A university thin-film lab needs a thermal evaporator that stands on a bench. Students coat single wafers with one or two metals, often one layer over another without letting in air. Shared machines are large and booked for weeks. The user loads by hand from the front, watches the run, and stops the film at a measured thickness. All heating must cut out if water or vacuum fails or the chamber is opened. A film takes up to 20 minutes of source heat.

Vacuum joints follow ISO-K, KF and CF standards, and small feedthroughs fit 26 mm baseplate holes, so that the lab can swap parts. Thickness is read with the lab's 14 mm, 6 MHz quartz crystals. The lab's dry backing pump stands apart and joins by KF25.

The maker is a small vacuum-equipment firm with machining, sheet-metal, welding and assembly shops. Its suppliers cast, mould, forge, print, spin, plate, and make ceramics and circuit boards.

| Need | Target or limit |
|---|---|
| Sample | one 50.8 mm wafer, coated from below |
| Charges | two, 3 cm³ or more each, heated to 1,250 °C, each usable alone |
| Sample heat and rotation | 250 °C, 10 rpm or more |
| Covering or clearing the sample | within 0.5 s |
| Pressure before a run | 1 × 10⁻⁵ mbar or lower |
| Front opening | 130 mm clear or more |
| View inside | 35 mm clear or more |
| Bench space, shut, with rear fittings and hoses | 700 wide, 600 deep, 1,200 mm high |
| Mass | 120 kg at most |
| Electricity | 230 V, 16 A, backing pump included |
| Water | 2 l/min, 2 bar, 20 °C |
| Air; nitrogen | 5 bar; 0.2 bar |
| Volume | 12 a year |

---

## What vacuum and heat ask for

Air presses on the lid over its 215 mm seal with 0.0363 m² × 101 kPa = 3.7 kN, and on the door over its 162 mm seal with 2.1 kN. The vacuum therefore does the sealing, and clamps only have to start it.

I allow 8 V × 60 A = 480 W for each source and 300 W for the sample. That is 1.26 kW into the water, which warms 2 l/min by about 9 K. Mains current is 5.2 A for the sources, 1.3 A for the stage, 1.8 A for two wall bake-out bands, 2 A for the backing pump and 1 A for controls: 11.3 A.

## Two hot sources under one turning wafer

| Choice | Taken | Weighed | Why it loses |
|---|---|---|---|
| Chamber | ISO-K 200, 197 mm bore | ISO-K 160, about 153 mm bore | The shutter shaft must pass outside the 118 mm heater can, at 62 mm radius or more. Its 38 mm bolt head then reaches 81 mm; the bore ends at 76 |
| | | ISO-K 250, about 261 mm bore | 1.75 times the volume, and nothing needs the room |
| Instruments | tower beside the chamber | behind it | Claws end 320 mm back. A 235 mm deep thickness controller and 94 mm of rear fittings make 649 mm |
| Source | wire basket round a crucible | directly heated boat | At 2 V, 480 W needs 240 A, four times the copper |
| Sample heat | still heater above a turning platen | heater on the shaft | 230 V would cross slip rings in vacuum |

The deck is both the chamber's floor and the roof of an open bay, at 335 mm. The deepest thing hung under it, the source-shutter motor, ends 37 mm above the base. Crucible mouths lie 171 mm below the wafer.

The opening is a 152.4 mm tube with a 146 mm bore. The 68 mm sample plate slides out near its top, where it is still 78 mm wide.

## Covering one melt and not the other

Two 34 mm paddles share one shaft. At rest both crucibles are covered; a turn of 53° either way puts one paddle over the other crucible and opens its own. Vapour that slips past a paddle's edge, 4.5 mm out in 11 mm of height, lands at least 82 mm from the source axis. The wafer's far edge is 54 mm away.

The sample's shutter is a 60 mm disc on a 76 mm arm. Vapour bound for the wafer fills a 27 mm radius there, so the disc overlaps it by 3 mm. A 50° swing moves it 64 mm and leaves 7 mm clear. An air actuator does this, since it needs only two positions; the source shutter needs four, counting a 27° turn that opens both crucibles but for a sliver of each mouth, so it has a gearmotor with an encoder.

All three shafts use the same feedthrough design: two greased O-rings and two 626 bearings in a 19 mm bore. The 1.5 mm cord is squeezed 16%.

Fixed in the lid itself, the stage heater's feedthrough and the stage probe's gland could not be swapped. Each therefore sits in a short bolt of its own in a 26 mm lid hole, 56 mm from the centre. No nearer place will do: the nut's corners reach in to 35.8 mm, and the flange of the stage's shaft seal ends at 35. The probe runs straight down at 52 mm, so its gland is brazed into its bolt 4 mm off centre.

## Posts that carry heat more than current

A post's flats leave 69 mm², so 60 A is only 0.9 A/mm² and the copper itself loses about 0.1 W. The basket, near 2,000 °C, sends up to an estimated 41 W down each post. Over the 48 mm of stem between head and cooling pads that costs about 60 K in copper and 200 K in brass, so the posts are copper. A water bar clamps each pair through aluminium nitride pads. PEEK bushes insulate the posts from the deck, and disc springs keep their seals loaded as they warm.

Tantalum shields surround each basket. An alumina stand on a 9 mm stem holds them off the deck, which has its own water channels.

## A pump under falling flakes

The 70 l/s turbo pump hangs below the floor, where it takes no depth behind the chamber, but flakes can fall toward it. A rim that stands 7.6 mm above the floor, a wall facing the sources, a hat, a screen and a 1 mm mesh stand in the way. The baffle's windows total about 3,000 mm² against the port's 3,117, and the baffle alone costs an estimated fifth of the pumping speed; screen and mesh cost more. If half is left, 35 l/s, 1 × 10⁻⁵ mbar allows 3.5 × 10⁻⁴ mbar·l/s of gas.

## Twelve a year: bar, sheet and tube

No steel mould or press die pays at this volume.

| Pieces | Material | Process and what it asks |
|---|---|---|
| Base, frame bars | 6061-T6 | milled; sawn and drilled. 25.4 mm bar takes M6 in its ends |
| Panels, shelf | 5052-H32, 3 mm | laser, brake, mostly powder; reliefs where bends end |
| Chamber, deck, lid | 304L | sawn tube, turned flanges, milled plate; welded from the vacuum side |
| Door, hinge, latch | 6061-T6 | turned, milled |
| Crucibles; stands | alumina | slip-cast; pressed, machined green and fired |
| Source shields | tantalum, 0.3 mm | laser; walls rolled |
| Power posts | OFHC copper | turned, flats milled |
| Bushes | PEEK | turned |
| Coolers, manifolds | brass C360 | sawn, cross-drilled |
| Shafts, blade hubs | 17-4PH | turned; shafts ground |
| Blades, heat shields | 304 | laser |
| Heater can | 304 | spun over a mandrel |
| Post covers | PA12 | sintered from powder, so the hose and cable ways need no tool |

A steel base plate would weigh 27 kg instead of 9 and take the mass to about 126 kg, past the limit.

Bought: turbo pump, gauge, valves, gearmotors, actuator, bearings, seals, clamps, electrical feedthroughs, baskets, heaters, probes, controllers, transformers, switchgear and fittings.

## Order of assembly

1. Bolt up the frame; fit manifolds, transformers, electrics plate and instruments.
2. Build posts, coolers, sources, source shutter and pump line on the deck, then lower it in.
3. Clamp on the welded chamber; add gauge, valves and door.
4. Build stage, heater, sample shutter and crystal head on the lid; clamp it down.
5. Fit the bay's rear panel with its unions, lay hoses and wires, then close the remaining panels, the top and right ones after the lid's cables are in.
6. Pump down, run the two hinge stop screws up to the door's tongue and lock them.

## Check against the brief

| Target | Verdict |
|---|---|
| 50.8 mm wafer | met; 68 mm plate, with the clips screwed into its outer circle of holes |
| Two charges, 3 cm³ | met; 4 cm³ each |
| 1,250 °C | to be tested; 1,400 °C estimated |
| Each usable alone | met by the paddle geometry |
| Sample at 250 °C | to be tested; 300 °C estimated, with the heater plate at 390 °C |
| 10 rpm | met; motor rated 20 rpm |
| Cover or clear in 0.5 s | to be tested; 50° at 170°/s is 0.3 s |
| Stop at a measured thickness | to be tested; the thickness controller's end-point signal goes to the board that feeds the sample shutter's air valve |
| 1 × 10⁻⁵ mbar | to be tested |
| Opening 130 mm | met; 146 mm |
| View 35 mm | met; 40 mm |
| Bench space | width and height met, depth open; 635 × 530 × about 1,055 mm with the machine's own hoses; the lab's foreline hose then has 70 mm to turn in. I must ask the buyer for its bend radius; if it needs more, a KF25 elbow must replace the adaptor |
| 120 kg | not yet shown; an estimated 108 kg leaves 12 kg for hoses, wires and the wall guard, to be added up once the guard is drawn |
| 16 A | met; 11.3 A |
| Water, air, nitrogen | connections met; water flow through the three branches to be tested |
| Standard joints, crystal | met for ISO-K 200 and 63, KF25, CF40, the 14.2 mm crystal seat and the 26 mm holes of crystal, shutters, stage heater and stage probe; missed for the crucible probes' glands, which are welded into the deck, and for the power posts, which have holes of their own. A source's posts stand 38 mm apart, one bolt head's width, so I ask the buyer, before release, whether posts and crucible probes may keep their holes |
| Heating cut-outs | flow, door and vacuum contacts drop one two-pole contactor; to be tested. The 1 l/min flow switch sees only the sum of three water branches: whether one blocked branch trips it must be worked out, and if not, each branch needs its own switch |
| 12 a year | not costed; no steel mould or press die is needed |

Weak spots, all still open; the first must be put right before release:

- The bare chamber wall reaches an estimated 105 to 140 °C after 20 minutes with one source, too hot to touch. Both sources without end would take it past 200 °C, so long double runs are ruled out for now; whether a 20-minute mixed film keeps it below 180 °C must be worked out before release. A perforated guard must surround the wall, open above and below for cooling air, and a wall thermostat must drop the heating contactor before the wall reaches 180 °C, the door switch's limit. Its setting, whether a second 20-minute film must first wait under vacuum for the wall to cool, and how hot the door, the guard and the wall behind it get, have to be tested. How the guard parts round neck, ports and cables, and where the thermostat sits on the wall, have to be worked out. The model still lacks both.
- The crucible probe passes through the basket and reads about 100 K high. Full transformer voltage would trip its 1,550 °C limit. The offset has to be measured on a charge of known melting point and set in the controllers.
- With both crucibles open, a paddle hides part of the left melt from the crystal. Each rate must be set alone first, and the reading for a mixed film corrected by the measured thickness of a trial wafer. Whether that correction holds as the melt sinks has to be tested.

design.py (build123d, millimetres) builds the pieces and their assembly, and ends with product, the parts list, where each made piece names the folder of its shop programs. Its other words: bodies: what moves as one, the first standing still; joins: how the copies of a body hold; joints: a tree, each at 0 in the pose drawn; after: joints that move first; holds_by: the pair that keeps a setting, or hand, or load; stops: copies that meet at the end of a range; order: each copy with the way it comes from, and how far; show: about six seconds of the product at work; comes_out: pulls right out; slack: loose by nature, but captive; yearly: how many are made in a year; spec: the ratings, loads, sizes and flows of such a product; drives: what moves each axis; tools: tool points with their payload; harnesses: wires and cables with their ends, holds and runs, cut to length. Part 1 of 11:

FILE: design.py
"""Benchtop thermal evaporator: two shuttered crucibles under a heated, turning stage in an ISO-K 200 chamber."""

import math
from functools import cache

from build123d import *


# ---------------------------------------------------------------- sizes

# Cabinet
WIDTH, DEPTH, HEIGHT = 635, 431.8, 735
BAY_W, TOWER_X, TOWER_Y = 340, 342.9, 127
TOWER_W, TOWER_MID = WIDTH - TOWER_X, (WIDTH + TOWER_X) / 2
PANEL, BAR, SEAM, BEND_R = 3.04, 25.4, 0.3, 3.8
FOLD = PANEL + BEND_R
FOOT_D, FOOT_H, FOOT_IN = 38, 20, 80
BASE_T, SILL_W, SILL_T, BASE_SUNK = 12.7, 50.8, 12.7, 6.5
FLOOR = FOOT_H + BASE_T
SILL_TOP = FLOOR + SILL_T
SILL_SCREW_X, SILL_SCREW_IN = (21, 69, 188, 440, 590), 42
INSET = PANEL + BAR / 2
POST_X, POST_Y = (TOWER_X + INSET, WIDTH - INSET), (TOWER_Y + INSET, DEPTH - INSET)
FRAME_Y0, FRAME_Y1 = TOWER_Y + PANEL, DEPTH - PANEL
FRAME_D, FRAME_MID = FRAME_Y1 - FRAME_Y0, (FRAME_Y0 + FRAME_Y1) / 2
POST_TOP = HEIGHT - PANEL - BAR
DECK_Z, DECK_T = 335, 18
DECK_UNDER = DECK_Z - DECK_T
RIGHT_RAIL_X = POST_X[0] - BAR
JAMB_W, HEADER_H, HEADER_LIP, HEADER_HOLE_X = 22.4, 36.5, 30, (50, BAY_W - 50)
FRONT_SCREW_Z, FRONT_LOW = (147, 258, 369, 480, 591, 686), 135
SIDE_SCREW_Z = (70, *FRONT_SCREW_Z[1:])
BAY_SCREW_Z = (70, 170, 270)
REAR_SEAM, REAR_SCREW_Z, SERVICE_SCREW_Z = 297, (325, 530, 686), (70, 275)
CONSOLE_SLOPE, CONSOLE_L, CONSOLE_Z, CONSOLE_EDGE, WEDGE_T = 40, 163, 35.1, 12, 12.7
CONSOLE_W = WIDTH - BAY_W - SEAM

# Instruments and sockets
MONITOR_W, MONITOR_H, MONITOR_Z = 192.5, 74.5, 658
MONITOR_CASE = (188, 70, 235)
DISPLAY_W, DISPLAY_H, DISPLAY_X, DISPLAY_UP = 55, 15.5, 39, 20
BEZEL, CUTOUT = (48, 25, 10), (45, 22.2)  # 1/32 DIN, IEC 61554
CONTROLLER_WINDOW, KEY_BAR_H, KEY_PITCH = (44, 15, 3), 9, 14
CONTROLLER_XZ = ((431, 580), (490, 580), (431, 531.5))
STOP_AT, START_AT, STOP_TRAVEL = (240, 124), (36, 137), 4
GUARD_D, GUARD_FLATS, GUARD_H, GUARD_WALL, GUARD_FLOOR, GUARD_DRAFT = 69, 55, 34, 5.5, 2, 3
FAN_Z, FAN_W, FAN_T, FAN_PITCH, FAN_OPENING = 550, 120, 25, 105, 95
GUARD_WIRE, GUARD_RISE, GUARD_RINGS, GUARD_FIRST_R, GUARD_PITCH = 1.6, 5.2, 8, 9, 6.5
GROMMET_HOLE, INLET_HOLE, OUTLET_HOLE, OUTLET_PITCH = 30, 52.4, 36.4, 114
INLET_BODY, INLET_FLANGE_D, INLET_FLANGE_T, INLET_CIRCLE = 44.4, 70, 6, 62
BREAKER_FACE, BREAKER_PITCH, DATA_BODY = (38, 60), 90, (20, 28)
CORD_D = 16.5
NETWORK_PLUG, USB_PLUGS = ((324, 215, 512), 28), (((296, 280, 609), 0), ((320, 330, 412), -8))  # where each hangs, and its lean

# Electrics
PLATE_T, PLATE_Z0, PLATE_Z1, PLATE_EDGE = 4.76, FLOOR + 1, 618, 5
PLATE_X = POST_X[0] + BAR / 2 + PLATE_T
VENT_SLOT, VENT_PITCH, VENT_COUNT, VENT_AT = (5, 50), 10, 11, (220, 80)
RAIL_Y, RAIL_Z, RAIL_L, RAIL_W, RAIL_H = 300, (237, 399), 220, 35, 7.5  # top-hat rail, EN 60715
SHOULDER_H, MAINS_TIER, CONTROL_TIER, POLE_PITCH = 52, 14, 41, 5.2  # above the rail
STRIP_PITCH, STRIP_BAR, JUMPER_T = 6.2, (3.6, 4.4), 1
DUCT_Z, DUCT_W, DUCT_H, DUCT_WALL, DUCT_PITCH, DUCT_SLOT, DUCT_L = (166, 308, 493), 25, 60, 1.5, 12.5, 7.5, 212.5
DUCT_HEIGHTS = {"Lower duct": DUCT_H, "Middle duct": 100, "Upper duct": DUCT_H}
RISER_Y, RISER_W, RISER_L = 168, 40, 350
MAIN_TAP, EARTH_TAP, OUTLET_TAP = 364, 378, 395
EARTH_BAR, EARTH_BAR_Z, EARTH_BAR_FIXING, EARTH_WAYS = (44, 9, 7), 100, 35, 4
DUCT_Y = RISER_Y + RISER_W / 2 + 0.5 + DUCT_L / 2
BOARD_W, BOARD_H, BOARD_T, BOARD_R, BOARD_AT, BOARD_HOLE, STANDOFF_H = 160, 100, 1.6, 2, (325, 562), 3.2, 8
BOARD_HOLES = [(i * (BOARD_W / 2 - 5), j * (BOARD_H / 2 - 5)) for i in (-1, 0, 1) for j in (-1, 1)]
HEADER_ROW = 35
HEADERS = {  # the board's headers: along the board, row, pitch, nets
    "J1": (-64, -1, 3.81, ("SUPPLY_24V", "GND")),
    "J2": (-48, -1, 3.81, ("GND", "TURBO_24V", "TURBO_START", "TURBO_SPEED")),
    "J3": (-24.5, -1, 3.81, ("SET1", "SET2", "STAGE_ON", "BAND_ON", "GND", "PERMIT", "HEAT")),
    "J4": (-1, -1, 3.81, ("COOL", "STOP_OK", "RUN", "GND")),
    "J5": (24.5, -1, 3.81, ("RUN", "AIR", "RUN", "FORELINE", "+24V", "FLOW", "+24V", "COOL")),
    "J6": (50.5, -1, 2.5, ("SHUTTER_A", "SHUTTER_B", "+5V", "GND", "ENCODER_CLOCK", "ENCODER_DATA")),
    "J7": (68, -1, 2.5, ("VBUS", "USB_DM", "USB_DP", "GND", "SCREEN")),
    "J8": (14, 1, 3.81, ("+24V", "GND", "PRESSURE")),
    "J9": (31, 1, 3.81, ("+24V", "VENT")),
    "J10": (46, 1, 3.81, ("STAGE_A", "STAGE_B")),
    "J11": (63, 1, 2.5, ("+24V", "GND")),
    "J12": (-69, 1, 2.5, ("DEMAND3", "GND", "RS485_A", "RS485_B", "LIMIT2", "PERMIT")),
    "J13": (-50, 1, 2.5, ("DEMAND1", "GND", "RS485_A", "RS485_B", "SAFE", "LIMIT1")),
    "J14": (-31, 1, 2.5, ("DEMAND2", "GND", "RS485_A", "RS485_B", "LIMIT1", "LIMIT2")),
    "J15": (-14, 1, 2.5, ("END_POINT", "GND", "RS485_A", "RS485_B")),
    "J16": (0, 1, 3.81, ("FLOW", "SAFE")),
}
SHELF_W, SHELF_LIP, SHELF_SCREW_Z = POST_X[1] - POST_X[0] - BAR, 42, 650
SHELF_Z = MONITOR_Z - MONITOR_CASE[1] / 2
TRANSFORMER_XY, TRANSFORMER_HOLES, PRIMARY_AT = ((530, 231), (530, 328)), (110, 78), (20, 0, 120)
SECONDARY_X, SECONDARY_Y, SECONDARY_Z = -82, 20, 95
LUG_T, LUG_W, LUG_REACH, LUG_BARREL, LUG_WASHER_T, RING_T = 3, 16, 35, 12, 1.5, 0.8  # 35 mm2 tubular lug; ring terminal
STUD_L, STUD_FLANGE, CONSOLE_STUD_AT = 10, (5.5, 0.8), (85, 78)  # ISO 13918 PT
LOOM_GROMMET = (305, 66)
ENTRY_X, ENTRY_Z, CLAMP_BORE, CLAMP_T, CLAMP_REACH, CLAMP_ARM_W, CLAMP_SCREW_Z = 531, 425, 20, 1.5, 19, 18, (SIDE_SCREW_Z[2], 390)

# Water and air
MANIFOLD_X, MANIFOLD_Y, MANIFOLD_W, MANIFOLD_L, MANIFOLD_PITCH = (21, 55), 222, 31.75, 150, 47
MANIFOLD_PORTS = [MANIFOLD_L / 2 + k * MANIFOLD_PITCH for k in (-1, 0, 1)]
PLUG_THREAD, PORT_CORE, PORT_DEEP, PORT_THREAD = 10, 9, 11, 7.5
FITTING_H, ELBOW_H, ELBOW_REACH, UNION_L, UNION_GRIP = 28, 13, 19, 38, 12
END_ELBOW_OUT, END_ELBOW_UP = 20, 31
HOSE_D, AIR_LINE_D, AIR_PORT_Z, TIE_MOUNT_H = 6.35, 3.2, 16, 4.5
CHANNEL_X, CHANNEL_D, CHANNEL_UP, CHANNEL_PORT_Y = 43, 7, 7, (-110, 150)  # each runs between a source's stand and its posts
BULKHEAD_XZ = ((55, 250), (95, 250), (95, 130), (55, 130))  # water in, water out, air, nitrogen
HOSE_WAY_XY, HOSE_WAY_D = (238, 392), 30  # through the deck, behind the chamber
THERMOSTAT_XY, THERMOSTAT_D, THERMOSTAT_H = (170, 161), 14, 14  # between the sources

# Chamber: ISO-K 200 (ISO 1609), KF25 (ISO 2861), CF40 (ISO 3669)
CX, CY = 170, 180
CHANNEL_L = DEPTH - CY - CHANNEL_PORT_Y[0] + 6
SHELL_D, WALL, CHAMBER_L = 203.2, 3, 350
SHELL_BORE, WELD_GAP = SHELL_D - 2 * WALL, 0.1
ISO_D, ISO_T, ISO_RECESS, RECESS_H, RING_WEB, RING_CORD = 240, 12, 213, 4.5, 3.9, 5.3
CLAW_GROOVE, RING_GROOVE = (ISO_D - 15, ISO_D - 5, 2), (ISO_RECESS - 14, ISO_RECESS, RECESS_H)
CLAW_COUNT, CLAW_R, CLAW_START, CLAW_W, CLAW_H, LID_CLAW_START, LID_CLAW_H = 6, 130, 3, 19, 21, 15, 22
CHAMBER_Z0 = DECK_Z + RING_WEB
CHAMBER_Z1 = CHAMBER_Z0 + CHAMBER_L
LID_Z = CHAMBER_Z1 + RING_WEB
LID_TOP = LID_Z + ISO_T
KF_D, KF_RECESS, KF_TUBE, KF_BORE = 40, 26.2, 25.4, 22
PORT_Z, PORT_REACH, GAUGE_ANGLE, VENT_ANGLE = 576, 125, 120, 74
RELIEF_Z, RELIEF_ANGLE, VENT_THROTTLE = 480, 100, 0.8
CF_D, CF_T, CF_CIRCLE, CF_WALL, CF_TIP, CF_SPOT, CF_GAP = 70, 12.7, 58.7, 48.3, 41.9, 0.3, 0.7
CF_START, CF_SPOT_D, CF_TIP_SUNK, CF_FLOOR, CF_SLOPE, LEAK_GROOVE_H, LID_BORE = 290, 76, 0.65, 1.2, 20, 2.4, 20
BAND_Z, BAND_H, BAND_T, BAND_SLIT, BAND_SPLIT, BAND_OUTLET = (354, 597), 78, 0.7, 2.2, 14, 35
LINER_R, LINER_T, LINER_H, LINER_HOOP, LINER_ARC, LINER_GAP = 97, 0.61, 230, 25, 134, 20

# Door
DOOR_Z, DOOR_D, DOOR_Y, DOOR_T, DOOR_FLAT = 513, 196, 25, 16, 96
NECK_D, DOOR_FLANGE_T, NECK_SEAT, FLANGE_FLAT = 152.4, 19, 10, 94
SEAL_Y = DOOR_Y + DOOR_T
DOOR_RING, DOOR_CORD, DOOR_GROOVE, DOVETAIL_ENTRY = 158.3, 3.53, (6.2, 2.75), 6.4  # AS568-259 in a 60 degree dovetail
VIEW_D, VIEW_BORE, VIEW_T, VIEW_CIRCLE = 70, 45, 7, 58.7
GLASS_D, GLASS_T, GLASS_SEAT, VIEW_RING_SEAT, CUSHION_T, SIGHT_D = 50, 6, 6.1, 1.4, 0.8, 40
LINK_X0, LINK_X1, LINK_H, LINK_T, TONGUE_H = 46, 83, 88.9, 14.5, 42.5
HINGE_X, HINGE_Y, KNUCKLE_R, BRACKET_H, HINGE_PITCH, DOOR_SWING = 53, 51, 7, 48.4, 19, 110
KNUCKLE_GAP, NOTCH_H, NOTCH_DEEP, TONGUE_L = BRACKET_H + 2.1, TONGUE_H + 0.1, 9.3, 9.2
FLOAT_X, FLOAT_Y = 78.5, 29.5
ROCK_STOP_Y, ROCK_STOP_PITCH, ROCK_STOP_L = 35.5, 28, 8  # set screws in the link that the door's tongue bears on
HINGE_PIN, DOOR_PIN, LATCH_PIN, HINGE_BUSH, PRESS = 6, 4, 8, 8, 0.02  # their holes are reamed under size
LATCH_X, LATCH_SWING, FORK_Y, FORK_T = 284, 90, 27, 12
LATCH_SLOT, LATCH_EARS, LATCH_FOOT, LATCH_PITCH, LATCH_BACK = 9.4, 20, 44, 31, 11
CLEVIS_W, CLEVIS_NOSE, CLEVIS_R, CLEVIS_WEB_Y, FORK_SLOT = 17, 15, 2.4, 4, 8.6
KNOB_D, KNOB_H, KNOB_LOBES, KNOB_TURNS, KNOB_OFF = 57, 31, 8, 3, 18  # turns that free the latch, and that take the knob off
FLUTE_R, FLUTE_DEEP, KNOB_DOME = 10, 2.5, 3.5
REED_R, REED_D, REED_L, MAGNET_L, REED_SUNK, GLUE_GAP = 89, 5, 25, 5, 0.5, 0.1  # the door's reed switch and magnet

# Pump line
PUMP_Y, PUMP_BORE, PUMP_D, PUMP_RECESS, PUMP_CLAW_R = 60, 63, 95, 70, 55  # ISO-K 63
SCREEN_D, SCREEN_T, SCREEN_SEAT = 67.6, 0.61, (68, 3)
BAFFLE_T, BAFFLE_H, BAFFLE_RIM, BAFFLE_HAT_D = 0.91, 42, 10, 84
BAFFLE_WALL, BAFFLE_LEG, BAFFLE_GAP = 160, 20, 0.4  # degrees
JACKET_L, JACKET_W, JACKET_H, PUMP_H = 60, 30, 16, 148  # the water jacket under the pump
PUMP_RING_BORE, MESH_WIRE, MESH_PITCH = 65, 0.25, 1.25
FORELINE_Z, PUMP_OUTLET, VALVE_L, FORELINE_END = 186, 65, 70, 462
VALVE_Y = CY + PUMP_Y + PUMP_OUTLET + RING_WEB
PIPE_Y = VALVE_Y + VALVE_L + RING_WEB

# Rotary feedthroughs: a cartridge with two greased O-rings, and two 626 bearings, in one bore
SHAFT_D, SHAFT_FLAT, SEAT_D, BEARING_W, CARTRIDGE_L, SPACER_L, CLIP_T = 6, 0.5, 19, 6, 16, 22, 0.7
BEARING_Z = (CARTRIDGE_L, CARTRIDGE_L + BEARING_W + SPACER_L)
STACK_L, SHAFT_GROUND = BEARING_Z[1] + BEARING_W, SHAFT_D - 0.01
SEAL_BORE, SEAL_RING_Z, SHAFT_RING_GROOVE, SHAFT_RING_Z = 6.2, 5, (8.5, 2), (5, 10)
SHAFT_LEAD, HUB_FLAT = 1.2, (2.5, 9)  # from the vacuum end: a taper, and a flat with sloping ends, that pass the O-rings
BOLT_D, BOLT_PITCH, BOLT_HOLE, BOLT_HEAD_D, BOLT_HEAD_H, BOLT_L = 25.4, 1.814, 26, 38, 8, 48  # 1-14 baseplate bolt
BOLT_FLOOR, CIRCLIP_GROOVE, CLIP_GROOVE = BOLT_L - STACK_L - 3, (20, 1.1), (5, 0.8)  # DIN 472 and DIN 6799
CLIP_GROOVE_Z = (CARTRIDGE_L - CLIP_GROOVE[1], STACK_L)
BOLT_NUT_AF, BOLT_NUT_H, BOLT_WASHER_T, BOLT_FLATS, BOLT_FLAT_H = 35, 11, 1, 32, 4
COUPLING_D, COUPLING_L, MOTOR_PLATE_T, MOTOR_SHAFT_L, BLADE_T, STUB_L = 12, 20, 4.76, 16, 1.21, 7
BLADE_HUB_D, BLADE_HUB_H, BLADE_BOSS_D, BLADE_SPIGOT, BLADE_PIN, BLADE_PIN_R = 20, 12, 12, (5, 0.9), 2, 7.5

# Sources
SOURCE_X, SOURCE_Y, STAND_D, STAND_H, STAND_STEP, STAND_SCREW_R = 28, -4, 41, 33, 3, 24
STAND_FOOT_D, STAND_FOOT_W, STAND_FOOT_T, STEM_D, STEM_BORE, DISH_Z = 22, 12, 5, 9, 4, (22, 25)
CRUCIBLE_RIM_Z, CRUCIBLE_D, CRUCIBLE_MOUTH, CRUCIBLE_FLOOR, CRUCIBLE_DEEP, CRUCIBLE_WALL = 66, 31, 25, 11, 15, 1.5  # 4 cm3
CRUCIBLE_FOOT, CRUCIBLE_NECK, LIP_Z = CRUCIBLE_FLOOR + 2, CRUCIBLE_MOUTH + 2, CRUCIBLE_RIM_Z - CRUCIBLE_WALL
COIL_R, COIL_WIRE, COIL_TURNS, COIL_Z0, COIL_Z1, COIL_LEG = 13, 1.7, 5.5, 40, 58, 38
POWER_X, POWER_Y, POWER_HEAD_D, POWER_TAIL, POWER_TAB, POWER_FLAT_L = 30, 19, 22.2, 90, 6, 48
HEEL_Y, HEEL_H, STRAP_T, POST_WASHER_T, POST_SPRING_H = 5, 0.6, 3, 2.5, 1.65
COOLER_Z, COOLER_T, COOLER_L, COOLER_BORE, COOLER_SUNK, COOLER_SCREW_PITCH = 281, 19.05, 68, 6, 3.4, (18, 16)
COOLER_PAD, YOKE_L, YOKE_T = (14, 20, 1), 54, 6.35
COVER_W, COVER_T, COVER_FRONT, COVER_FLOOR, COVER_LOW = 37, 2.5, 56, 28, 212
BUSH_D, BUSH_T, BUSH_SLEEVE, UNDER_WASHER_T = 25, 4, 16, 3
SHIELD_BORES, SHIELD_T, SHIELD_PLAY, SHIELD_KEY, FLOOR_SHIELDS, FLOOR_WASHER = (33, 37), 0.3, 0.4, 2.4, 3, (2.2, 6, 1.6)
SHIELD_GAP, SHIELD_SLOT, SHIELD_SLITS = 10, 26, (180, 0)  # degrees
SHUTTER_Y, SHUTTER_Z, PADDLE_D = -60, 412, 34
PADDLE_R = math.hypot(SOURCE_X, SOURCE_Y - SHUTTER_Y)
PADDLE_ANGLE = math.degrees(math.atan2(SOURCE_X, SOURCE_Y - SHUTTER_Y))
BAY_MOTOR_Z, HANGER_R, BAY_MOTOR_HOLES, PILLAR_D = 148, 26, 28, 7.9
PROBE_D, PROBE_END_Z, GLAND_H, PLUG_L, JACK_L = 1.6, 270, 22, 17, 24
PROBE_PIN_W, PROBE_PIN_T, PROBE_PIN_L, PROBE_PIN_PITCH = 2.5, 0.8, 12, 8
GLAND_D, GLAND_POCKET, WELD_RELIEF = 6, 12, (9, 14, 1.5)  # a groove round each gland's stub in the deck leaves a thin lip to weld to

# Stage
SEAL_BODY_Z, SEAL_BODY_D, COLLAR_D, COLLAR_T = LID_TOP - CF_SPOT + CF_GAP, 32, 51, 4.5
HOUSING_Z, HOUSING_TOP, HOUSING_D, HOUSING_BEVEL, HOUSING_SET_Z = 767.5, 833, 59, 3, (778.5, 809.5)
MOTOR_POST_R, MOTOR_POST_ANGLE, MOTOR_POST_D, MOTOR_POST_Z = 20, 262, 6.35, 773
MOTOR_PLATE_Z, MOTOR_PLATE_D = 892, 57
STAGE_MOTOR_Z = MOTOR_PLATE_Z + MOTOR_PLATE_T
SAMPLE_Z, SAMPLE_D, SAMPLE_T, PLATEN_T, HUB_D, HUB_H = 572, 68, 3.04, 3, 14, 15
PLATEN_Z = SAMPLE_Z + SAMPLE_T
RAIL_LIP, RAIL_SCREW_R, RAIL_HALF, RAIL_PLAY = 2.5, SAMPLE_D / 2 - 3, 6, 0.1
RAIL_THROAT = SAMPLE_D / 2 - RAIL_SCREW_R + RAIL_PLAY
RAIL_LIFT = 0.4  # room under the sample plate, which is sheet as rolled; the lock screw takes it up
RAIL_RAMP, PLATEN_RAMP, PLATE_STOP_DROP = (2.1, 1.2), (1.5, 1), 2.5  # lead-ins and end stop for the sample plate
HAIRPIN_WIRE, HAIRPIN_R, HAIRPIN_FOOT, HAIRPIN_CREST, HAIRPIN_L, HAIRPIN_SET = 0.5, 1.4, 3, (7, 1.4), 15, 3
INNER_R, MIDDLE_R, OUTER_R = 13, 22, 30  # the sample plate's circles of holes
SAMPLE_HOLES = [(INNER_R, 80 + 90 * k) for k in range(4)] + [(MIDDLE_R, 35 + 45 * k) for k in range(8)] + [(OUTER_R, 30 * k) for k in range(12) if k % 6]
SAMPLE_CLIPS = ((OUTER_R, 210, 20), (OUTER_R, 240, 60), (OUTER_R, 300, 185), (INNER_R, 170, 45), (INNER_R, 80, -25))  # radius, angle, heading
HEATER_Z, HEATER_D, HEATER_T, HEATER_SCREW_R = 587, 112, 6.35, 43
ELEMENT_D, ELEMENT_R, ELEMENT_PITCH, ELEMENT_HALF_TURNS, ELEMENT_BEND, ELEMENT_GROOVE = 3, 35, 6, 7, 8, 3.175
DISC_T, DISC_GAP, DISC_WASHER_T = 1.52, 10, 1.6
DISC_Z = [HEATER_Z + HEATER_T + DISC_WASHER_T + k * (DISC_T + DISC_GAP) for k in range(3)]
CAN_D, CAN_T, CAN_R, CAN_RIM_Z = 118, 1.21, 3, 585
CAN_TOP = DISC_Z[-1] + DISC_T + DISC_GAP + CAN_T
GLAND_R, ELEMENT_ANGLE, PROBE_ANGLE = 52, 148, 58
STAGE_BOLT_R, STAGE_BOLT_L = 56, 25  # the heater's and the probe's bolts; their nuts just clear the seal body's flange
FEED_D, FEED_RING_D, FEED_TOP = 12, 15, 3  # the heater's feedthrough, from its seat in the bolt
FEED_BORE, FEED_NOSE, FEED_BLOCK, FEED_RELIEF = 9, (8, 8), (11.5, -34), (15, 20, 1.5)
FEED_PIN_D, FEED_PIN_PITCH, FEED_PIN_TOP, FEED_CLAMP = 1.5, 5, 15, (3, -31, -23)
POT_D, POT_L, POT_Z = 5, 14, 634  # the element's end seal, which passes the holes in shields and can
PROBE_SCREW_L = 3
PROBE_OUT, PROBE_TOP, PROBE_LEAN, PROBE_HEADING = 23, 798, 22, -12
BOOT_KNEE, BOOT_TAIL, BOOT_LEAN = 20, 27, 9

# Substrate shutter, crystal head and lid cooling
LID_PORT_R, FLAP_ANGLE, FLAP_SWING, FLAP_D, FLAP_Z = 76, 97, 50, 60, 556
FLAP_ARM = FLAP_ANGLE + 180 - FLAP_SWING
BLOCK_W, BLOCK_H, ACTUATOR_H, ACTUATOR_REACH, ACTUATOR_HOLES = 31.75, 98, 28, 49, 11.5
ACTUATOR_Z = LID_TOP + BLOCK_H
CRYSTAL_ANGLE, CRYSTAL_BOLT_L = -7, 41
BNC_X, BNC_UP, BNC_L, BNC_BARREL, BNC_GRIP, BNC_PIN_Z, BNC_HEADING, BNC_TWIST = -5, 3, 25, 9.6, 10, 5, -118, 90
TUBE_D, TUBE_WALL, TUBE_X, TUBE_Y, TUBE_TOP = 4.76, 0.9, 5.5, 6, 857
SPLAY_Z, SPLAY = 800, 8  # the legs are spread once the nut is on, which gives a spanner room at the unions
UNION_FLATS = (12.7, 11.1, 14.3)  # nut for 3/16 tube, body, nut for 1/4 tube
KNEE_Z, KNEE_R, HEAD_TILT, SHIN_L = 585, 15, 20, 14
HEAD_D, HEAD_L, HEAD_OFF, NOSE_D, NOSE_L, NOSE_RELIEF, TUBE_SEAT = 27, 9.5, 6, 20, 6.5, 1.6, 4.9
CRYSTAL_D, CRYSTAL_T = 14, 0.28
LOOP_R, LOOP_GAP, LOOP_BEND, LOOP_TAIL, LOOP_TURN = 107, 29, 12, 26, LID_CLAW_START  # its tails pass between two claws

# O-rings of 2 mm cord: the depth of their seats; each groove's bore and outside
RING_SEAT, BOLT_GROOVE, VIEW_GROOVE, BUSH_RING_SEAT, POST_RING_SEAT = 1.55, (29.8, 35), (42.8, 48), 21.2, 17.4

# Fasteners
PITCH = {2: 0.4, 2.5: 0.45, 3: 0.5, 4: 0.7, 5: 0.8, 6: 1, 8: 1.25, 10: 1.5, 12: 1.75}
CLEARANCE = {2: 2.4, 2.5: 2.9, 3: 3.4, 4: 4.5, 5: 5.5, 6: 6.6, 8: 9, 10: 11}
CAP_HEAD = {2.5: (4.5, 2), 3: (5.5, 2.5), 4: (7, 3), 5: (8.5, 4), 6: (10, 5), 8: (13, 6)}  # diameter, key

# ---------------------------------------------------------------- places

UP, DOWN, RIGHT, LEFT, BACK, FRONT = (0, 0, 1), (0, 0, -1), (1, 0, 0), (-1, 0, 0), (0, 1, 0), (0, -1, 0)


def sin(angle):
    return math.sin(math.radians(angle))


def cos(angle):
    return math.cos(math.radians(angle))


def polar(radius, angle, z=0):
    return (radius * cos(angle), radius * sin(angle), z)


def facing(way, x=0, y=0, z=0):
    """A place whose z points that way; on an upright face its y points up."""
    across = RIGHT if way in (UP, DOWN) else Vector(UP).cross(Vector(way))
    return Plane((x, y, z), x_dir=across, z_dir=way).location


def axis_at(z, radius=0, angle=0):
    """A place on the chamber's axis, or so far off it with its x pointing outward."""
    return Pos(CX, CY, z) * Rot(0, 0, angle) * Pos(radius, 0, 0)


def circle_of(place, radius, count, start=0):
    return [place * Rot(0, 0, start + 360 / count * k) * Pos(radius, 0, 0) for k in range(count)]


def corners_of(place, wide, high, z=0):
    return [place * Pos(i * wide / 2, j * high / 2, z) for i in (-1, 1) for j in (-1, 1)]


def lifted(places, z):
    return [place * Pos(0, 0, z) for place in places]


FLIP = Rot(0, 180, 0)
AT = {}  # piece: the places of its copies; a screw's place is under its head, with z pointing out of the work

# Frame
POST_XY = [(x, y) for y in POST_Y for x in (INSET, *POST_X)]
TOP_RAIL_SCREWS = [Pos(x, y, POST_TOP + 18) for y in POST_Y for x in POST_X]
LEFT_RAIL_SCREWS = [Pos(INSET, y, DECK_UNDER - BAR + 18) for y in POST_Y]
POST_SCREWS = [facing(DOWN, x, y, FOOT_H + BASE_SUNK) for x, y in POST_XY]
RIGHT_RAIL_SCREWS = [facing(LEFT, RIGHT_RAIL_X - BAR / 2, y, DECK_UNDER - BAR / 2) for y in POST_Y]
DECK_SCREWS = [facing(DOWN, x, FRAME_MID + y, DECK_UNDER - BAR) for x in (INSET, RIGHT_RAIL_X) for y in (-80, 80)]
AT["Base plate"] = [Pos(0, PANEL, FOOT_H)]
AT["Foot"] = corners_of(facing(DOWN, WIDTH / 2, DEPTH / 2, FOOT_H), WIDTH - 2 * FOOT_IN, DEPTH - FOOT_IN)
AT["Sill"] = [Pos(PANEL, FRAME_Y0, FLOOR), facing(DOWN, PANEL, FRAME_Y1, SILL_TOP)]
AT["Sill screw"] = [Pos(x, y, SILL_TOP) for y in (FRAME_Y0 + SILL_SCREW_IN, FRAME_Y1 - SILL_SCREW_IN) for x in SILL_SCREW_X]
AT["Front post"] = [Pos(x, POST_Y[0], SILL_TOP) for x in POST_X]
AT["Rear post"] = [Pos(x, POST_Y[1], SILL_TOP) for x in POST_X]
AT["Bay post"] = [Pos(INSET, y, SILL_TOP) for y in POST_Y]
AT["Top rail"] = [Pos(TOWER_MID, y, POST_TOP) for y in POST_Y]
AT["Left deck rail"] = [Pos(INSET, FRAME_MID, DECK_UNDER - BAR)]
AT["Right deck rail"] = [Pos(RIGHT_RAIL_X, FRAME_MID, DECK_UNDER - BAR)]
AT["Frame screw"] = POST_SCREWS + LEFT_RAIL_SCREWS + TOP_RAIL_SCREWS
AT["Deck screw"] = RIGHT_RAIL_SCREWS + DECK_SCREWS

# Panels: the outer face is z = 0 of each flat one
CONSOLE = Pos(BAY_W + SEAM, 0, CONSOLE_Z) * Rot(CONSOLE_SLOPE, 0, 0)
WEDGE_X = (BAY_W + SEAM + INSET, WIDTH - INSET)
FRONT_SCREWS = [facing(FRONT, x, TOWER_Y, z) for x in POST_X for z in FRONT_SCREW_Z]
RIGHT_SCREWS = [facing(RIGHT, WIDTH, y, SIDE_SCREW_Z[k]) for y in POST_Y for k in (0, 1, 3, 5)]
LEFT_SCREWS = [facing(LEFT, TOWER_X, y, SIDE_SCREW_Z[k]) for y in POST_Y for k in (2, 3, 5)]
TOP_SCREWS = [Pos(TOWER_MID + x, y, HEIGHT) for y in POST_Y for x in (-100, 100)]
REAR_SCREWS = [facing(BACK, x, DEPTH, z) for x in POST_X for z in REAR_SCREW_Z]
SERVICE_SCREWS = [facing(BACK, x, DEPTH, z) for x in POST_X for z in SERVICE_SCREW_Z]
BAY_SIDE_SCREWS = [facing(LEFT, 0, y, z) for y in POST_Y for z in BAY_SCREW_Z]
BAY_REAR_SCREWS = [facing(BACK, x, DEPTH, z) for x, z in [*((INSET, z) for z in BAY_SCREW_Z), (CX, FLOOR + SILL_T / 2), (RIGHT_RAIL_X, FLOOR + SILL_T / 2), (RIGHT_RAIL_X, DECK_UNDER - BAR / 2)]]
TRIM_SCREWS = [facing(FRONT, x, 0, FOOT_H + BASE_T / 2) for x in (*HEADER_HOLE_X, 366, POST_X[1])]
CONSOLE_SCREWS = [CONSOLE * Pos(x, y, 0) for x in (INSET, CONSOLE_W - INSET) for y in (CONSOLE_EDGE, CONSOLE_L - CONSOLE_EDGE)]
HEADER_SCREWS = [facing(DOWN, CX + x, 20, DECK_UNDER - PANEL) for x in (-110, 110)]
CHEEK_FLOOR_SCREWS = [Pos(BAY_W - 15, y, FLOOR + PANEL) for y in (30, 100)]
CHEEK_DECK_SCREWS = [facing(DOWN, BAY_W - 15, 80, DECK_UNDER - PANEL)]
WEDGE_SCREWS = [facing(DOWN, x, y, FOOT_H + BASE_SUNK) for x in WEDGE_X for y in (50, 105)]
MANIFOLD_SCREWS = [facing(DOWN, x + k * 10, MANIFOLD_Y + MANIFOLD_L / 2 + k * MANIFOLD_PITCH, FOOT_H + BASE_SUNK) for x in MANIFOLD_X for k in (-1, 1)]
AT["Front panel"] = [facing(FRONT, TOWER_X, TOWER_Y, FRONT_LOW)]
AT["Right panel"] = [facing(RIGHT, WIDTH, 0, FLOOR)]
AT["Left panel"] = [facing(LEFT, TOWER_X, FRAME_Y1, DECK_UNDER + SEAM)]
AT["Top panel"] = [Pos(TOWER_X, FRAME_Y0, HEIGHT)]
AT["Rear panel"] = [facing(BACK, WIDTH, DEPTH, REAR_SEAM)]
AT["Service panel"] = [facing(BACK, WIDTH, DEPTH, FLOOR)]
AT["Bay rear panel"] = [facing(BACK, TOWER_X - SEAM, DEPTH, FLOOR)]
AT["Bay side panel"] = [Pos(0, 0, FLOOR)]
AT["Bay cheek"] = [Pos(BAY_W, 0, FLOOR)]
AT["Bay header"] = [Pos(CX, 0, DECK_UNDER)]
AT["Trim strip"] = [facing(FRONT, 0, 0, FOOT_H)]
AT["Console panel"] = [CONSOLE]
AT["Console wedge"] = [facing(RIGHT, x + WEDGE_T / 2, 0, FLOOR) for x in WEDGE_X]
AT["Panel screw"] = FRONT_SCREWS + RIGHT_SCREWS + LEFT_SCREWS + TOP_SCREWS + REAR_SCREWS + SERVICE_SCREWS + BAY_SIDE_SCREWS + BAY_REAR_SCREWS + TRIM_SCREWS + CONSOLE_SCREWS
AT["Flange screw"] = HEADER_SCREWS + CHEEK_FLOOR_SCREWS + CHEEK_DECK_SCREWS
AT["Base screw"], AT["Manifold screw"] = WEDGE_SCREWS, MANIFOLD_SCREWS

# Instruments and sockets
MONITOR, FAN = facing(FRONT, TOWER_MID, TOWER_Y, MONITOR_Z), facing(BACK, TOWER_MID, DEPTH, FAN_Z)
STOP, START = CONSOLE * Pos(*STOP_AT), CONSOLE * Pos(*START_AT)
OUTLET, BREAKER = facing(BACK, TOWER_MID, DEPTH, 227), facing(BACK, 417, DEPTH, 105)
AT["Thickness controller"] = [MONITOR]
AT["Display window"] = [MONITOR * Pos(x, DISPLAY_UP, 0.5) for x in (-DISPLAY_X, DISPLAY_X)]
AT["Temperature controller"] = [facing(FRONT, x, TOWER_Y, z) for x, z in CONTROLLER_XZ]
AT["Controller clip"] = lifted(AT["Temperature controller"], -PANEL)
AT["Stop guard"] = [STOP * Rot(0, 0, 12)]
AT["Stop switch"] = AT["Stop button"] = lifted([STOP], GUARD_FLOOR)
AT["Stop nut"] = [STOP * Pos(0, 0, -PANEL) * FLIP]
AT["Start button"] = [START]
AT["Fan case"] = AT["Fan rotor"] = lifted([FAN], -PANEL)
AT["Fan guard"] = [FAN]
AT["Fan screw"] = corners_of(FAN, FAN_PITCH, FAN_PITCH, GUARD_WIRE)
AT["Fan nut"] = [at * FLIP for at in corners_of(FAN, FAN_PITCH, FAN_PITCH, -PANEL - FAN_T)]
AT["Grommet"], AT["Blanking plug"] = [facing(BACK, ENTRY_X, DEPTH, ENTRY_Z)], [facing(BACK, 291, DEPTH, 259)]
AT["Mains inlet"] = [facing(BACK, 417, DEPTH, 227)]
AT["Inlet screw"] = circle_of(AT["Mains inlet"][0], INLET_CIRCLE / 2, 3, 90)
AT["Pump outlet"], AT["Main breaker"] = [OUTLET], [BREAKER]
AT["Socket screw"] = [at * Pos(0, k * pitch / 2, 0) for at, pitch in ((OUTLET, OUTLET_PITCH), (BREAKER, BREAKER_PITCH)) for k in (-1, 1)]
AT["Data socket"] = [facing(BACK, 265, DEPTH, 90)]
AT["Bulkhead union"] = [facing(BACK, x, DEPTH, z) for x, z in BULKHEAD_XZ]
AT["Panel nut"] = [at * Pos(0, 0, -PANEL) * FLIP for at in AT["Bulkhead union"] + [START]]


def cord_point(angle):
    """The coiled mains cord: three turns, each stepping up at the rear, a little narrower, and arched at the front."""
    turn, part = divmod(angle - 10, 360)
    step = min(part / 70, 1)
    level = max(turn - 1 + step * step * (3 - 2 * step), 0)
    drawn_in, plug_end = 42 * min(max((angle - 540) / 420, 0), 1), 13 * min(max((angle - 1135) / 60, 0), 1)
    gap = 0.6 + 4 * min(sin(angle), 0) ** 2
    return Vector(0.45 * drawn_in + (155 - drawn_in) * cos(angle), 130 * sin(angle), CORD_D / 2 + (CORD_D + gap) * level + plug_end)


CORD = Pos(463, 293, HEIGHT)
CORD_PLUG_D = 38
CORD_POINTS = [Vector(55, 20, CORD_PLUG_D / 2), Vector(40, 78, 12), Vector(-5, 110, 9), *(cord_point(a) for a in range(120, 1201, 15))]
CORD_WAYS = (Vector(BACK), (cord_point(1201) - cord_point(1199)).normalized())
AT["Mains cord"] = [CORD]
AT["Cord plug"] = [CORD * facing(FRONT, *CORD_POINTS[0]), CORD * facing(tuple(CORD_WAYS[1]), *CORD_POINTS[-1])]
AT["Network plug"], AT["USB plug"] = ([Pos(at) * Rot(0, 180 - lean, 0) for at, lean in plugs] for plugs in ([NETWORK_PLUG], USB_PLUGS))

# Electrics
PLATE_SCREWS = [facing(RIGHT, PLATE_X, y, SIDE_SCREW_Z[k]) for y in POST_Y for k in (0, 1, 2, 4)]
SHELF_SCREWS = [facing(way, TOWER_MID - way[0] * (SHELF_W / 2 - PANEL), y, SHELF_SCREW_Z) for way in (RIGHT, LEFT) for y in POST_Y]
MONITOR_SCREWS = corners_of(facing(DOWN, TOWER_MID, TOWER_Y + 170, SHELF_Z - PANEL), 150, 90)
ARM_SCREWS = [facing(LEFT, POST_X[1] - BAR / 2 - PANEL, POST_Y[1], z) for z in CLAMP_SCREW_Z]
BOARD = facing(RIGHT, PLATE_X + STANDOFF_H, *BOARD_AT)
RAIL_UNITS = {  # rail, places along y; width, height and depth; mains and control terminals below and above
    "Branch breaker": (0, (302.5, 358, 376.5), (18, 85, 70), ((1, 1), (0, 0))),  # stage and bands, backing pump, controls
    "Source breaker": (0, (321, 339.5), (18, 85, 70), ((1, 1), (0, 0))),
    "Contactor": (0, (279.5, 252), (27, 78, 85), ((2, 2), (4, 0))),  # main, heaters
    "Solid state relay": (0, (203, 226.5), (22.5, 85, 95), ((0, 2), (2, 0))),
    "Power supply": (1, (215,), (48, 125, 110), ((3, 0), (0, 2))),
    "Thyristor controller": (1, (260.5, 299.5), (35, 110, 120), ((4, 0), (0, 2))),
    "Neutral block": (1, (327.5, 344), (16, 48, 40), ((3, 0), (0, 0))),  # ahead of the main contactor, and behind it
    "Terminal strip": (1, (381,), (57.5, 48, 40), ((9, 9), (0, 0))),
}
AT["Mounting plate"] = [facing(RIGHT, PLATE_X, FRAME_Y0, PLATE_Z0)]
AT["Plate grommet"] = [facing(RIGHT, PLATE_X, y, z) for y, z in (LOOM_GROMMET, *((y + k * SECONDARY_Y, FLOOR + SECONDARY_Z + 4) for _, y in TRANSFORMER_XY for k in (-1, 1)))]
AT["Shelf"] = [Pos(TOWER_MID, FRAME_MID, SHELF_Z - PANEL)]
AT["Plate screw"], AT["Chassis screw"] = PLATE_SCREWS, SHELF_SCREWS + MONITOR_SCREWS + ARM_SCREWS
AT["Mounting rail"] = [facing(RIGHT, PLATE_X, RAIL_Y, z) for z in RAIL_Z]
AT["Rail screw"] = [at * Pos(x, 0, 1) for at in AT["Mounting rail"] for x in (-90, 90)]
for unit, (row, spots, _, _) in RAIL_UNITS.items():
    AT[unit] = [facing(RIGHT, PLATE_X + RAIL_H, y, RAIL_Z[row]) for y in spots]
RAIL_SPOTS = [[y for row, spots, _, _ in RAIL_UNITS.values() if row == k for y in spots] for k in (0, 1)]
STRIP = AT["Terminal strip"][0]
AT["Terminal bar"] = [STRIP * Pos(k * STRIP_PITCH, 0, MAINS_TIER) for k in range(-4, 5)]  # live, neutral and earth of each heater
AT["Neutral jumper"], AT["Earth foot"] = AT["Terminal bar"][4:5], AT["Terminal bar"][2::3]
DUCT_TAPS = {  # where wires leave each duct, below and above
    "Lower duct": ([*(y for _, y in TRANSFORMER_XY), MAIN_TAP, EARTH_TAP], RAIL_SPOTS[0]),
    "Middle duct": ([*RAIL_SPOTS[0], OUTLET_TAP], RAIL_SPOTS[1]),
    "Upper duct": (RAIL_SPOTS[1][:3], [BOARD_AT[0] + x for x, row, _, _ in HEADERS.values() if row < 0]),
}
AT["Lower duct"], AT["Middle duct"], AT["Upper duct"] = ([facing(RIGHT, PLATE_X, DUCT_Y, z)] for z in DUCT_Z)
AT["Duct cover"] = [AT[name][0] * Pos(0, 0, high - DUCT_H) for name, high in DUCT_HEIGHTS.items()]
AT["Riser duct"] = AT["Riser duct cover"] = [facing(RIGHT, PLATE_X, RISER_Y, (DUCT_Z[0] + DUCT_Z[2]) / 2) * Rot(0, 0, 90)]
AT["Duct screw"] = [at * Pos(k * (length / 2 - 25), 0, DUCT_WALL) for piece, length in {**dict.fromkeys(DUCT_HEIGHTS, DUCT_L), "Riser duct": RISER_L}.items() for at in AT[piece] for k in (-1, 1)]
AT["Interface board"] = [BOARD]
AT["Board standoff"] = [BOARD * Pos(x, y, -STANDOFF_H) for x, y in BOARD_HOLES]
AT["Board screw"] = lifted(AT["Board standoff"], STANDOFF_H + BOARD_T)
PLATE_EARTHS = {  # where each earth wire is screwed to the mounting plate
    "inlet": facing(RIGHT, PLATE_X, 366, 70), "Deck": facing(LEFT, PLATE_X - PLATE_T, 385, 200), "Base plate": facing(RIGHT, PLATE_X, 362, 50),
    "Front panel": facing(RIGHT, PLATE_X, 174, 125), "Service panel": facing(RIGHT, PLATE_X, 350, 97), "Console panel": facing(RIGHT, PLATE_X, 161, 80), "Rear panel": facing(RIGHT, PLATE_X, 414, 440),
}
TAPPED_EARTHS = {"Deck": facing(DOWN, 295, 385, DECK_UNDER), "Base plate": Pos(440, 328, FLOOR)}
STUD_EARTHS = {
    "Front panel": facing(BACK, 455, FRAME_Y0, 175), "Service panel": facing(FRONT, 490, FRAME_Y1, 97),
    "Console panel": CONSOLE * facing(DOWN, *CONSOLE_STUD_AT, -PANEL), "Rear panel": facing(FRONT, 470, FRAME_Y1, 440),
}
EARTH_POINTS, AT["Earth stud"] = [*PLATE_EARTHS.values(), *TAPPED_EARTHS.values()], list(STUD_EARTHS.values())
STUD_SEATS = lifted(AT["Earth stud"], STUD_FLANGE[1])
AT["Earth bar"] = [facing(RIGHT, PLATE_X, EARTH_TAP, EARTH_BAR_Z)]
BAR_WASHERS = circle_of(AT["Earth bar"][0] * Pos(0, 0, EARTH_BAR[2]), EARTH_BAR_FIXING / 2, 2)
AT["Earth washer"], AT["Earth bar screw"] = lifted(EARTH_POINTS + STUD_SEATS, RING_T) + BAR_WASHERS, lifted(BAR_WASHERS, 0.8)
AT["Earth screw"], AT["Earth nut"] = (lifted(seats, RING_T + 0.8) for seats in (EARTH_POINTS, STUD_SEATS))
AT["Transformer"] = [Pos(x, y, FLOOR) for x, y in TRANSFORMER_XY]
AT["Transformer screw"] = [screw for at in AT["Transformer"] for screw in corners_of(at, *TRANSFORMER_HOLES, 2)]
SECONDARIES = [Pos(SECONDARY_X, y, SECONDARY_Z) * Rot(0, 0, -90) for y in (-SECONDARY_Y, SECONDARY_Y)]
SECONDARY_LUGS = [at * stud for at in AT["Transformer"] for stud in SECONDARIES]
AT["Cable clamp"] = [Pos(ENTRY_X, POST_Y[1], ENTRY_Z)]
AT["Clamp arm"] = [Pos(POST_X[1] - BAR / 2, POST_Y[1], ENTRY_Z - CLAMP_BORE / 2 - CLAMP_T)]
AT["Clamp screw"] = [AT["Cable clamp"][0] * Pos(CLAMP_REACH, 0, CLAMP_T - CLAMP_BORE / 2)]
AT["Clamp nut"] = [at * FLIP for at in lifted(AT["Clamp screw"], -2 * CLAMP_T - PANEL)]

# Water and air
AT["Manifold"] = [Pos(x, MANIFOLD_Y, FLOOR) for x in MANIFOLD_X]
AT["Manifold fitting"] = [at * Pos(0, y, BAR) for at in AT["Manifold"] for y in MANIFOLD_PORTS]
AT["Manifold plug"] = [at * facing(BACK, 0, MANIFOLD_L, BAR / 2) for at in AT["Manifold"]]
AT["Manifold elbow"] = [at * facing(FRONT, z=BAR / 2) for at in AT["Manifold"]]

AT["Flow switch"], AT["Air regulator"], AT["Air valve"] = [Pos(112, 325, FLOOR)], [Pos(232, 345, FLOOR)], [Pos(160, 345, FLOOR)]
AT["Valve screw"] = [AT[unit][0] * Pos(0, y, 3) for unit in ("Flow switch", "Air regulator", "Air valve") for y in (-26, 26)]
AT["Deck thermostat"] = [facing(DOWN, *THERMOSTAT_XY, DECK_UNDER)]
AT["Channel plug"] = [facing(BACK, CX + x, DEPTH, DECK_UNDER + CHANNEL_UP) for x in (-CHANNEL_X, CHANNEL_X)]
AT["Deck elbow"] = [Pos(CX + side * CHANNEL_X, CY + y, DECK_UNDER) * Rot(0, 0, heading) * facing(DOWN)
                    for side, y, heading in ((-1, CHANNEL_PORT_Y[0], 160), (-1, CHANNEL_PORT_Y[1], 200), (1, CHANNEL_PORT_Y[0], 195), (1, CHANNEL_PORT_Y[1], 165))]

# Chamber
DECK, HOSE_WAY = axis_at(DECK_Z), Pos(*HOSE_WAY_XY, DECK_Z)
LID_JOINT = axis_at(LID_Z - RING_WEB / 2)
LID_CLAWS = circle_of(LID_JOINT, CLAW_R, CLAW_COUNT, LID_CLAW_START)  # evenly spaced
PORTS = [axis_at(z, PORT_REACH, angle) * facing(RIGHT) for z, angle in ((PORT_Z, GAUGE_ANGLE), (PORT_Z, VENT_ANGLE), (RELIEF_Z, RELIEF_ANGLE))]
AT["Deck"] = AT["Wall liner"] = [DECK]
AT["Shell"] = [axis_at(CHAMBER_Z0 + RECESS_H)]
AT["End flange"] = [axis_at(CHAMBER_Z0), axis_at(CHAMBER_Z1) * FLIP]
AT["Neck"] = [facing(BACK, CX, SEAL_Y + DOOR_FLANGE_T - NECK_SEAT, DOOR_Z)]
AT["Door flange"] = [facing(FRONT, CX, SEAL_Y, DOOR_Z)]
AT["Port stub"] = [at * FLIP for at in PORTS]
AT["Vacuum gauge"], AT["Vent valve"], AT["Relief valve"] = ([at] for at in lifted(PORTS, RING_WEB))
AT["Chamber centring ring"] = AT["Chamber O-ring"] = [axis_at(DECK_Z + RING_WEB / 2), LID_JOINT]
AT["Upper claw"], AT["Lower claw"] = LID_CLAWS, [at * facing(DOWN) for at in LID_CLAWS]
AT["Claw washer"], AT["Claw bolt"] = lifted(LID_CLAWS, LID_CLAW_H), lifted(LID_CLAWS, LID_CLAW_H + 1.6)
AT["Band heater"] = [axis_at(z, 0, BAND_SPLIT) for z in BAND_Z]
BAND_SCREWS = [facing(FRONT, SHELL_D / 2 + 7.5, -4, BAND_H - z) for z in (9, 33)]
AT["Band screw"] = [at * screw for at in AT["Band heater"] for screw in BAND_SCREWS]

# Door
DOOR, HINGE, LATCH = facing(FRONT, CX, DOOR_Y, DOOR_Z), Pos(HINGE_X, HINGE_Y, DOOR_Z), Pos(LATCH_X, HINGE_Y, DOOR_Z)
CLEVIS_SCREWS, FORK_SCREWS = ([facing(RIGHT, LATCH_X - LATCH_BACK, y, DOOR_Z + k * LATCH_PITCH / 2) for k in (-1, 1)] for y in (HINGE_Y, FORK_Y + FORK_T / 2))
AT["Door"] = AT["Viewport ring"] = AT["Glass cushion"] = [DOOR]
AT["Viewport glass"], AT["Viewport O-ring"] = lifted([DOOR], -GLASS_T), lifted([DOOR], -(GLASS_T + GLASS_SEAT + VIEW_RING_SEAT) / 2)
AT["Viewport screw"] = circle_of(DOOR * Pos(0, 0, VIEW_T - 4), VIEW_CIRCLE / 2, 6)
AT["Door O-ring"] = lifted(AT["Door flange"], -DOOR_GROOVE[1] / 2)
AT["Hinge link"] = AT["Hinge bracket"] = [HINGE]
AT["Hinge bush"] = [HINGE * facing(way) * Pos(0, 0, BRACKET_H / 2) for way in (UP, DOWN)]
AT["Hinge pin"] = [HINGE * facing(way) * Pos(0, 0, LINK_H / 2 - 28) for way in (UP, DOWN)]
AT["Door pin"] = [facing(way, FLOAT_X, FLOAT_Y, DOOR_Z) * Pos(0, 0, LINK_H / 2 - 40) for way in (UP, DOWN)]
AT["Rock stop screw"] = [facing(LEFT, CX - DOOR_FLAT - ROCK_STOP_L, ROCK_STOP_Y, DOOR_Z + k * ROCK_STOP_PITCH / 2) for k in (-1, 1)]
AT["Jam screw"] = lifted(AT["Rock stop screw"], ROCK_STOP_L)
AT["Hinge screw"] = [facing(LEFT, CX - FLANGE_FLAT - 9, HINGE_Y, DOOR_Z + k * HINGE_PITCH / 2) for k in (-1, 1)]
AT["Latch clevis"] = AT["Swing bolt"] = [LATCH]
AT["Latch pin"] = lifted([LATCH], -LATCH_EARS / 2)
AT["Latch fork"] = [Pos(LATCH_X, FORK_Y, DOOR_Z)]
AT["Latch screw"] = CLEVIS_SCREWS + FORK_SCREWS
AT["Knob"] = [facing(FRONT, LATCH_X, FORK_Y, DOOR_Z)]
REED = facing(BACK, CX + REED_R, SEAL_Y, DOOR_Z)
AT["Door switch"], AT["Door magnet"] = lifted([REED], REED_SUNK), lifted([REED], -MAGNET_L - REED_SUNK)

# Pump line
PUMP_PORT = facing(DOWN, CX, CY + PUMP_Y, DECK_UNDER)
DECK_CLAWS, PUMP_CLAWS = circle_of(DECK, CLAW_R, CLAW_COUNT, CLAW_START), circle_of(PUMP_PORT, PUMP_CLAW_R, 4)
KF_JOINTS = [*(facing(BACK, CX, y - RING_WEB / 2, FORELINE_Z) for y in (VALVE_Y, PIPE_Y, FORELINE_END + RING_WEB)), *lifted(PORTS, RING_WEB / 2)]
AT["Single claw"] = DECK_CLAWS + PUMP_CLAWS
AT["Claw screw"] = lifted(AT["Single claw"], CLAW_H)
AT["Pump screen"] = [DECK * Pos(0, PUMP_Y, -SCREEN_SEAT[1])]
AT["Pump baffle"] = lifted(AT["Pump screen"], SCREEN_T)
AT["Baffle hat"] = lifted(AT["Pump baffle"], BAFFLE_H)
AT["Pump centring ring"] = AT["Pump O-ring"] = lifted([PUMP_PORT], RING_WEB / 2)
AT["Turbo pump case"] = AT["Turbo pump rotor"] = [Pos(CX, CY + PUMP_Y, DECK_UNDER - RING_WEB)]
JACKET_PORTS = [facing(way, z=-PUMP_H - JACKET_H / 2) for way in (LEFT, RIGHT)]
AT["Foreline valve"], AT["Foreline pipe"], AT["Hose adaptor"] = (lifted([at], RING_WEB / 2) for at in KF_JOINTS[:3])
AT["KF centring ring"] = AT["KF O-ring"] = AT["KF clamp jaw"] = AT["KF clamp wing jaw"] = KF_JOINTS

# Rotary feedthroughs: z points to the air side, from the floor of the bore
FLAP_XY = Pos(CX, CY) * Pos(polar(LID_PORT_R, FLAP_ANGLE))
SHUTTER_XY = Pos(CX, CY + SHUTTER_Y)
AT["Rotary bolt"] = [FLAP_XY * Pos(0, 0, LID_Z), SHUTTER_XY * Pos(0, 0, DECK_Z) * FLIP]
SPINDLES = [axis_at(HOUSING_Z - STACK_L - 2), *lifted(AT["Rotary bolt"], BOLT_FLOOR)]  # stage, substrate shutter, source shutter
DRIVE_FACES = [axis_at(STAGE_MOTOR_Z), FLAP_XY * Pos(0, 0, ACTUATOR_Z), SHUTTER_XY * Pos(0, 0, BAY_MOTOR_Z) * FLIP]
AT["Shaft seal"], AT["Seal O-ring"], AT["Bore clip"] = SPINDLES, lifted(SPINDLES, SEAL_RING_Z), lifted(SPINDLES[1:], STACK_L)
AT["Shaft O-ring"] = [at * Pos(0, 0, z) for at in SPINDLES for z in SHAFT_RING_Z]
AT["Stage shaft"], AT["Substrate shutter shaft"], AT["Source shutter shaft"] = ([at] for at in SPINDLES)
AT["Bearing outer ring"] = AT["Bearing inner ring"] = [at * Pos(0, 0, z) for at in SPINDLES for z in BEARING_Z]
AT["Bearing spacer"] = AT["Shaft sleeve"] = lifted(SPINDLES, CARTRIDGE_L + BEARING_W)
AT["Shaft clip"] = [at * Pos(0, 0, z) for at in SPINDLES for z in (CARTRIDGE_L - CLIP_T, STACK_L)]
AT["Coupling"] = lifted(DRIVE_FACES, -MOTOR_SHAFT_L - 0.5)
COUPLING_SCREWS = [facing(BACK, 0, SHAFT_D / 2 - SHAFT_FLAT + 4, z) for z in (-5, 5)]
AT["Coupling screw"] = [at * screw for at in AT["Coupling"] for screw in COUPLING_SCREWS]
AT["Stage motor case"] = AT["Stage motor shaft"] = DRIVE_FACES[:1]
AT["Air actuator case"] = AT["Air actuator shaft"] = DRIVE_FACES[1:2]
AT["Shutter motor case"] = AT["Shutter motor shaft"] = AT["Shutter motor plate"] = DRIVE_FACES[2:]
AT["Substrate shutter blade"] = [FLAP_XY * Pos(0, 0, FLAP_Z)]
AT["Source shutter blade"] = [SHUTTER_XY * Pos(0, 0, SHUTTER_Z)]
AT["Blade hub"] = [FLAP_XY * Pos(0, 0, FLAP_Z + BLADE_T), SHUTTER_XY * Pos(0, 0, SHUTTER_Z) * FLIP]
